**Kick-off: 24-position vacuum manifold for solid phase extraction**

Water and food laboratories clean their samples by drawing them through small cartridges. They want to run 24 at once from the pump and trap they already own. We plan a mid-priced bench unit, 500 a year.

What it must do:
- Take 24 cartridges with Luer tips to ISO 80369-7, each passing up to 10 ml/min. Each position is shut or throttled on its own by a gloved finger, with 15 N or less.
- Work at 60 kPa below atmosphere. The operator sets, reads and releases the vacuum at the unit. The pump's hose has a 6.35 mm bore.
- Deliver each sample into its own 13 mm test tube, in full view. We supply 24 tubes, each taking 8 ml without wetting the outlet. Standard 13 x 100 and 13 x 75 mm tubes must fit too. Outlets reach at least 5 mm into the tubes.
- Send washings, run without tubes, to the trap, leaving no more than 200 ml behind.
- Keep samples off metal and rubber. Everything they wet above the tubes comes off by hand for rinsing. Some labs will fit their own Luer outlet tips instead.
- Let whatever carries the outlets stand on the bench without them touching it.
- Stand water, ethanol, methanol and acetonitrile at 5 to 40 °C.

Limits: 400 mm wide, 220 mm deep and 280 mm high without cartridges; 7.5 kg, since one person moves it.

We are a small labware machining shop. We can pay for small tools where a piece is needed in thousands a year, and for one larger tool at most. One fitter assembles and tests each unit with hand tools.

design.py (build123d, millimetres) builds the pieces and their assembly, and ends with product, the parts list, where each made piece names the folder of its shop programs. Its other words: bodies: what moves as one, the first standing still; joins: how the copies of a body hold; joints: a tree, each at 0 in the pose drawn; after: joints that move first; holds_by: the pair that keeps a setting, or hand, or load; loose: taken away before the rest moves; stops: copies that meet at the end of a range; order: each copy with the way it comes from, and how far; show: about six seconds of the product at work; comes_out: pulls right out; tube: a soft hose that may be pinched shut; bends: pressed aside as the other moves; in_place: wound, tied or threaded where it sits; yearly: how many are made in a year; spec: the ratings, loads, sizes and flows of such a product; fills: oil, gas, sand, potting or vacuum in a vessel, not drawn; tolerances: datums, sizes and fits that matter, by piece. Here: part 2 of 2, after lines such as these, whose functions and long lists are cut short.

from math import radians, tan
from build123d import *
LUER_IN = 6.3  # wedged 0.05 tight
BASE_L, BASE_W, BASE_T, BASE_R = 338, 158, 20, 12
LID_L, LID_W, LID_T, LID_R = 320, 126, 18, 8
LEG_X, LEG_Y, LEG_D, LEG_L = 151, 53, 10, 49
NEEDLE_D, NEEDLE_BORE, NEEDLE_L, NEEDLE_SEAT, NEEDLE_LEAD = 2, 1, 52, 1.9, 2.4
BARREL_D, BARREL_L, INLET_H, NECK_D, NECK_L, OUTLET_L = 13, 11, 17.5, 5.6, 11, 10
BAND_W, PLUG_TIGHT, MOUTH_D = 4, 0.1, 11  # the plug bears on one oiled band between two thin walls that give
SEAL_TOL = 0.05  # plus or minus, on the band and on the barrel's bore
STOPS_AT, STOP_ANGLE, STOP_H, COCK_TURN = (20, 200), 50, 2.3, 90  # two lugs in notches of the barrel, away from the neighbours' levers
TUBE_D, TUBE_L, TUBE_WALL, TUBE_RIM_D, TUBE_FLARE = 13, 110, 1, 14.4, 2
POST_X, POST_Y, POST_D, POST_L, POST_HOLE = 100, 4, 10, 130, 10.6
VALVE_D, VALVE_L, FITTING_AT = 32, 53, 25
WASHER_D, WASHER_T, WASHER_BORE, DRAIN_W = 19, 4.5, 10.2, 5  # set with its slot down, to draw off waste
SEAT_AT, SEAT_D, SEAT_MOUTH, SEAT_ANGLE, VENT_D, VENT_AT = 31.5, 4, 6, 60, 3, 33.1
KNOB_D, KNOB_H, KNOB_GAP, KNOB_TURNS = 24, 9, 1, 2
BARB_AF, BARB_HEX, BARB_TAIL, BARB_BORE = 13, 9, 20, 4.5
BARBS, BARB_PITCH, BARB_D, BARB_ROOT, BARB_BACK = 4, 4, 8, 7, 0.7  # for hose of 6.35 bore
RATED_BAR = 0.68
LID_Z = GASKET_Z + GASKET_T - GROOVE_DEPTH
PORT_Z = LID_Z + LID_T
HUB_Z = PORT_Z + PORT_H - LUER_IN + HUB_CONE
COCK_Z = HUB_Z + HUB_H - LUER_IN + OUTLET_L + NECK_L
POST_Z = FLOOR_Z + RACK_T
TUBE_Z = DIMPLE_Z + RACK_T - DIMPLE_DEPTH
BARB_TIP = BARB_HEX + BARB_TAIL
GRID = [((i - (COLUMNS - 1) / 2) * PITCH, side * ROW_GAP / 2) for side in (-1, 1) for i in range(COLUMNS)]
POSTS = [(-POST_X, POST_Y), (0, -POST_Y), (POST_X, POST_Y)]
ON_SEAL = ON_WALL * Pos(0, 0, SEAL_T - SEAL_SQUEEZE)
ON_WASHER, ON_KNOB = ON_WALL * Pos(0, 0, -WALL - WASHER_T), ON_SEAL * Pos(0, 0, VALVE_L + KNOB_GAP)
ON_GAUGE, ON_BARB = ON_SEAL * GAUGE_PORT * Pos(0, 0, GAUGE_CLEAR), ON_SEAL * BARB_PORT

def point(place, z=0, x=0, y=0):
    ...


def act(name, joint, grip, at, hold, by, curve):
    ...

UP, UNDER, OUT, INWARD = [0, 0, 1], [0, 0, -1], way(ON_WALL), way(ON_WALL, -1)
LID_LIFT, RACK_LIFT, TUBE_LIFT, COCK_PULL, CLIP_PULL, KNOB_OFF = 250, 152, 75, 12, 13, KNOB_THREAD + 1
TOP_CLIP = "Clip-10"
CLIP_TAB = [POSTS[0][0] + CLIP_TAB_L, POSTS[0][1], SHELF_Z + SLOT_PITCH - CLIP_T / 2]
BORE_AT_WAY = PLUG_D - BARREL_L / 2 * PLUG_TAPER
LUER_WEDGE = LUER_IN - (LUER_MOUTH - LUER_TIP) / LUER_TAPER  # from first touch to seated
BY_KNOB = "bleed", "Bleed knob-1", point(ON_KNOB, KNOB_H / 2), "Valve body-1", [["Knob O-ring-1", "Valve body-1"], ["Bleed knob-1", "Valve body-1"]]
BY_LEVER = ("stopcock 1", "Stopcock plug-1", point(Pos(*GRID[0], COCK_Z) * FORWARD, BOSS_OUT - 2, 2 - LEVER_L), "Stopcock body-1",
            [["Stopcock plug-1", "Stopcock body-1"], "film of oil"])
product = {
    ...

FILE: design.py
    "tolerances": {
        "Stopcock body": {"features": [{"at": [BORE_AT_WAY / 2, 0, 0], "size": [-SEAL_TOL, SEAL_TOL]}]},
        "Stopcock plug": {"features": [{"at": [0, (BORE_AT_WAY + PLUG_TIGHT) / 2, 0], "size": [-SEAL_TOL, SEAL_TOL]}]},
    },
    "fills": [{"in": "Chamber-1", "of": "vacuum", "litres": 2.1}],
    "spec": {
        "size": [BASE_L, None, COCK_Z + INLET_H],
        "grams": 6970,
        "bar": -RATED_BAR,
        "range_c": [5, 40],
        "wetted": ["Stopcock body-1", "Stopcock plug-1", "Needle hub-1", "Needle-1", "Test tube-1",  # by the sample
                   "Chamber-1", "Valve stem-1", "Stem washer-1", "Wall seal-1", "Valve body-1", "Bleed knob-1", "Hose barb-1", "Barb O-ring-1",  # by the waste
                   "Rack base-1", "Post-1", "Post screw-1"],  # by spills; the gauge, behind its orifice, meets vapour only
        "meets": ["water", "ethanol", "methanol", "acetonitrile"],
        "mates": [["Stopcock body-2", "luer female lock"], ["Stopcock body-2", "luer male"], ["Needle hub-1", "luer female"], ["Needle hub-1", "luer male"],
                  ["Port-2", "luer female"], ["Port-2", "luer male"], ["Tube plate-1", "13x100 hole"]],
        "loads": [{"in": "Chamber-1", "bar": -RATED_BAR},
                  {"on": "Lid-1", "newtons": 1650, "way": UNDER, "at": [0, 0, PORT_Z]}],  # the air's load is spread over the lid
        "flows": [
            {"of": "water", "bar": RATED_BAR, "in": [*GRID[1], COCK_Z + INLET_H - 1], "out": [*GRID[1], HUB_Z - NEEDLE_L + 1],
             "open": {"stopcock 2": COCK_TURN}, "shut": {"stopcock 2": 0}, "bore": NEEDLE_BORE},
            {"of": "air", "bar": RATED_BAR, "in": point(ON_WASHER, WASHER_T / 2, y=1 - WASHER_D / 2), "out": point(ON_BARB, BARB_TIP - 1), "bore": 4},
            {"of": "air", "bar": RATED_BAR, "in": point(ON_SEAL, VENT_AT, y=1 - VALVE_D / 2), "out": point(ON_BARB, BARB_TIP - 1),
             "open": {"bleed": 360 * KNOB_TURNS}, "shut": {"bleed": 0}},
        ],
        "acts": [
            act("push clip on", "clip", TOP_CLIP, CLIP_TAB, "Post-1", [[TOP_CLIP, "Post-1"]], [[CLIP_PULL, 0], [5.5, 0], [4, 8], [2.5, 2.5], [1, -2], [0, 0]]),
            {"act": "hose on barb", "mate": "hose 6.35 bore", "grip": "Hose barb-1", "at": point(ON_BARB, BARB_TIP), "hold": "Valve body-1",
             "by": ["hose stretched over the barbs"], "curve": [[0, 0], [BARB_PITCH, 18], [BARBS * BARB_PITCH, 35], [BARB_TAIL, 45]], "source": "worked"},
            act("luer slip", "luer", "Stopcock body-1", [*GRID[0], COCK_Z + INLET_H - 5], "Lid-1", [["Stopcock body-1", "Needle hub-1"]],
                [[COCK_PULL, 0], [LUER_WEDGE, 0], [0, 22]]),
            {"act": "luer slip", "mate": "luer male", "grip": "Stopcock body-2", "at": [*GRID[1], COCK_Z + INLET_H], "hold": "Lid-1",
             "by": ["cartridge's taper"], "curve": [[0, 0], [LUER_IN - LUER_WEDGE, 0], [LUER_IN, 22]], "source": "worked"},
            act("shut bleed valve", *BY_KNOB, [[360 * KNOB_TURNS, 40], [15, 40], [0, 150]]),
            act("open stopcock", *BY_LEVER, [[0, 75], [5, 62], [COCK_TURN, 62]]),
            act("shut stopcock", *BY_LEVER, [[COCK_TURN, 75], [COCK_TURN - 5, 62], [0, 62]]),  # N mm when new: about 6 N at the lever
            act("open bleed valve", *BY_KNOB, [[0, 100], [15, 40], [360 * KNOB_TURNS, 40]]),
            act("lift lid", "lid", "Lid-1", [LID_L / 2 - LID_R, 0, LID_Z + LID_T / 2], "Chamber-1", ["weight"], [[0, 8.8], [LEG_L + 10, 8.8]]),
            act("lift rack", "rack", "Post-2", [*POSTS[1], POST_Z + POST_L - 4], "Chamber-1", ["weight"], [[0, 5.8], [RACK_LIFT, 5.8]]),
            act("tube from hole", "tube", "Test tube-1", [*GRID[0], TUBE_Z + TUBE_L - 6], "Tube plate-1", ["weight"], [[0, 0.1], [TUBE_LIFT, 0.1]]),
        ],
    },
}
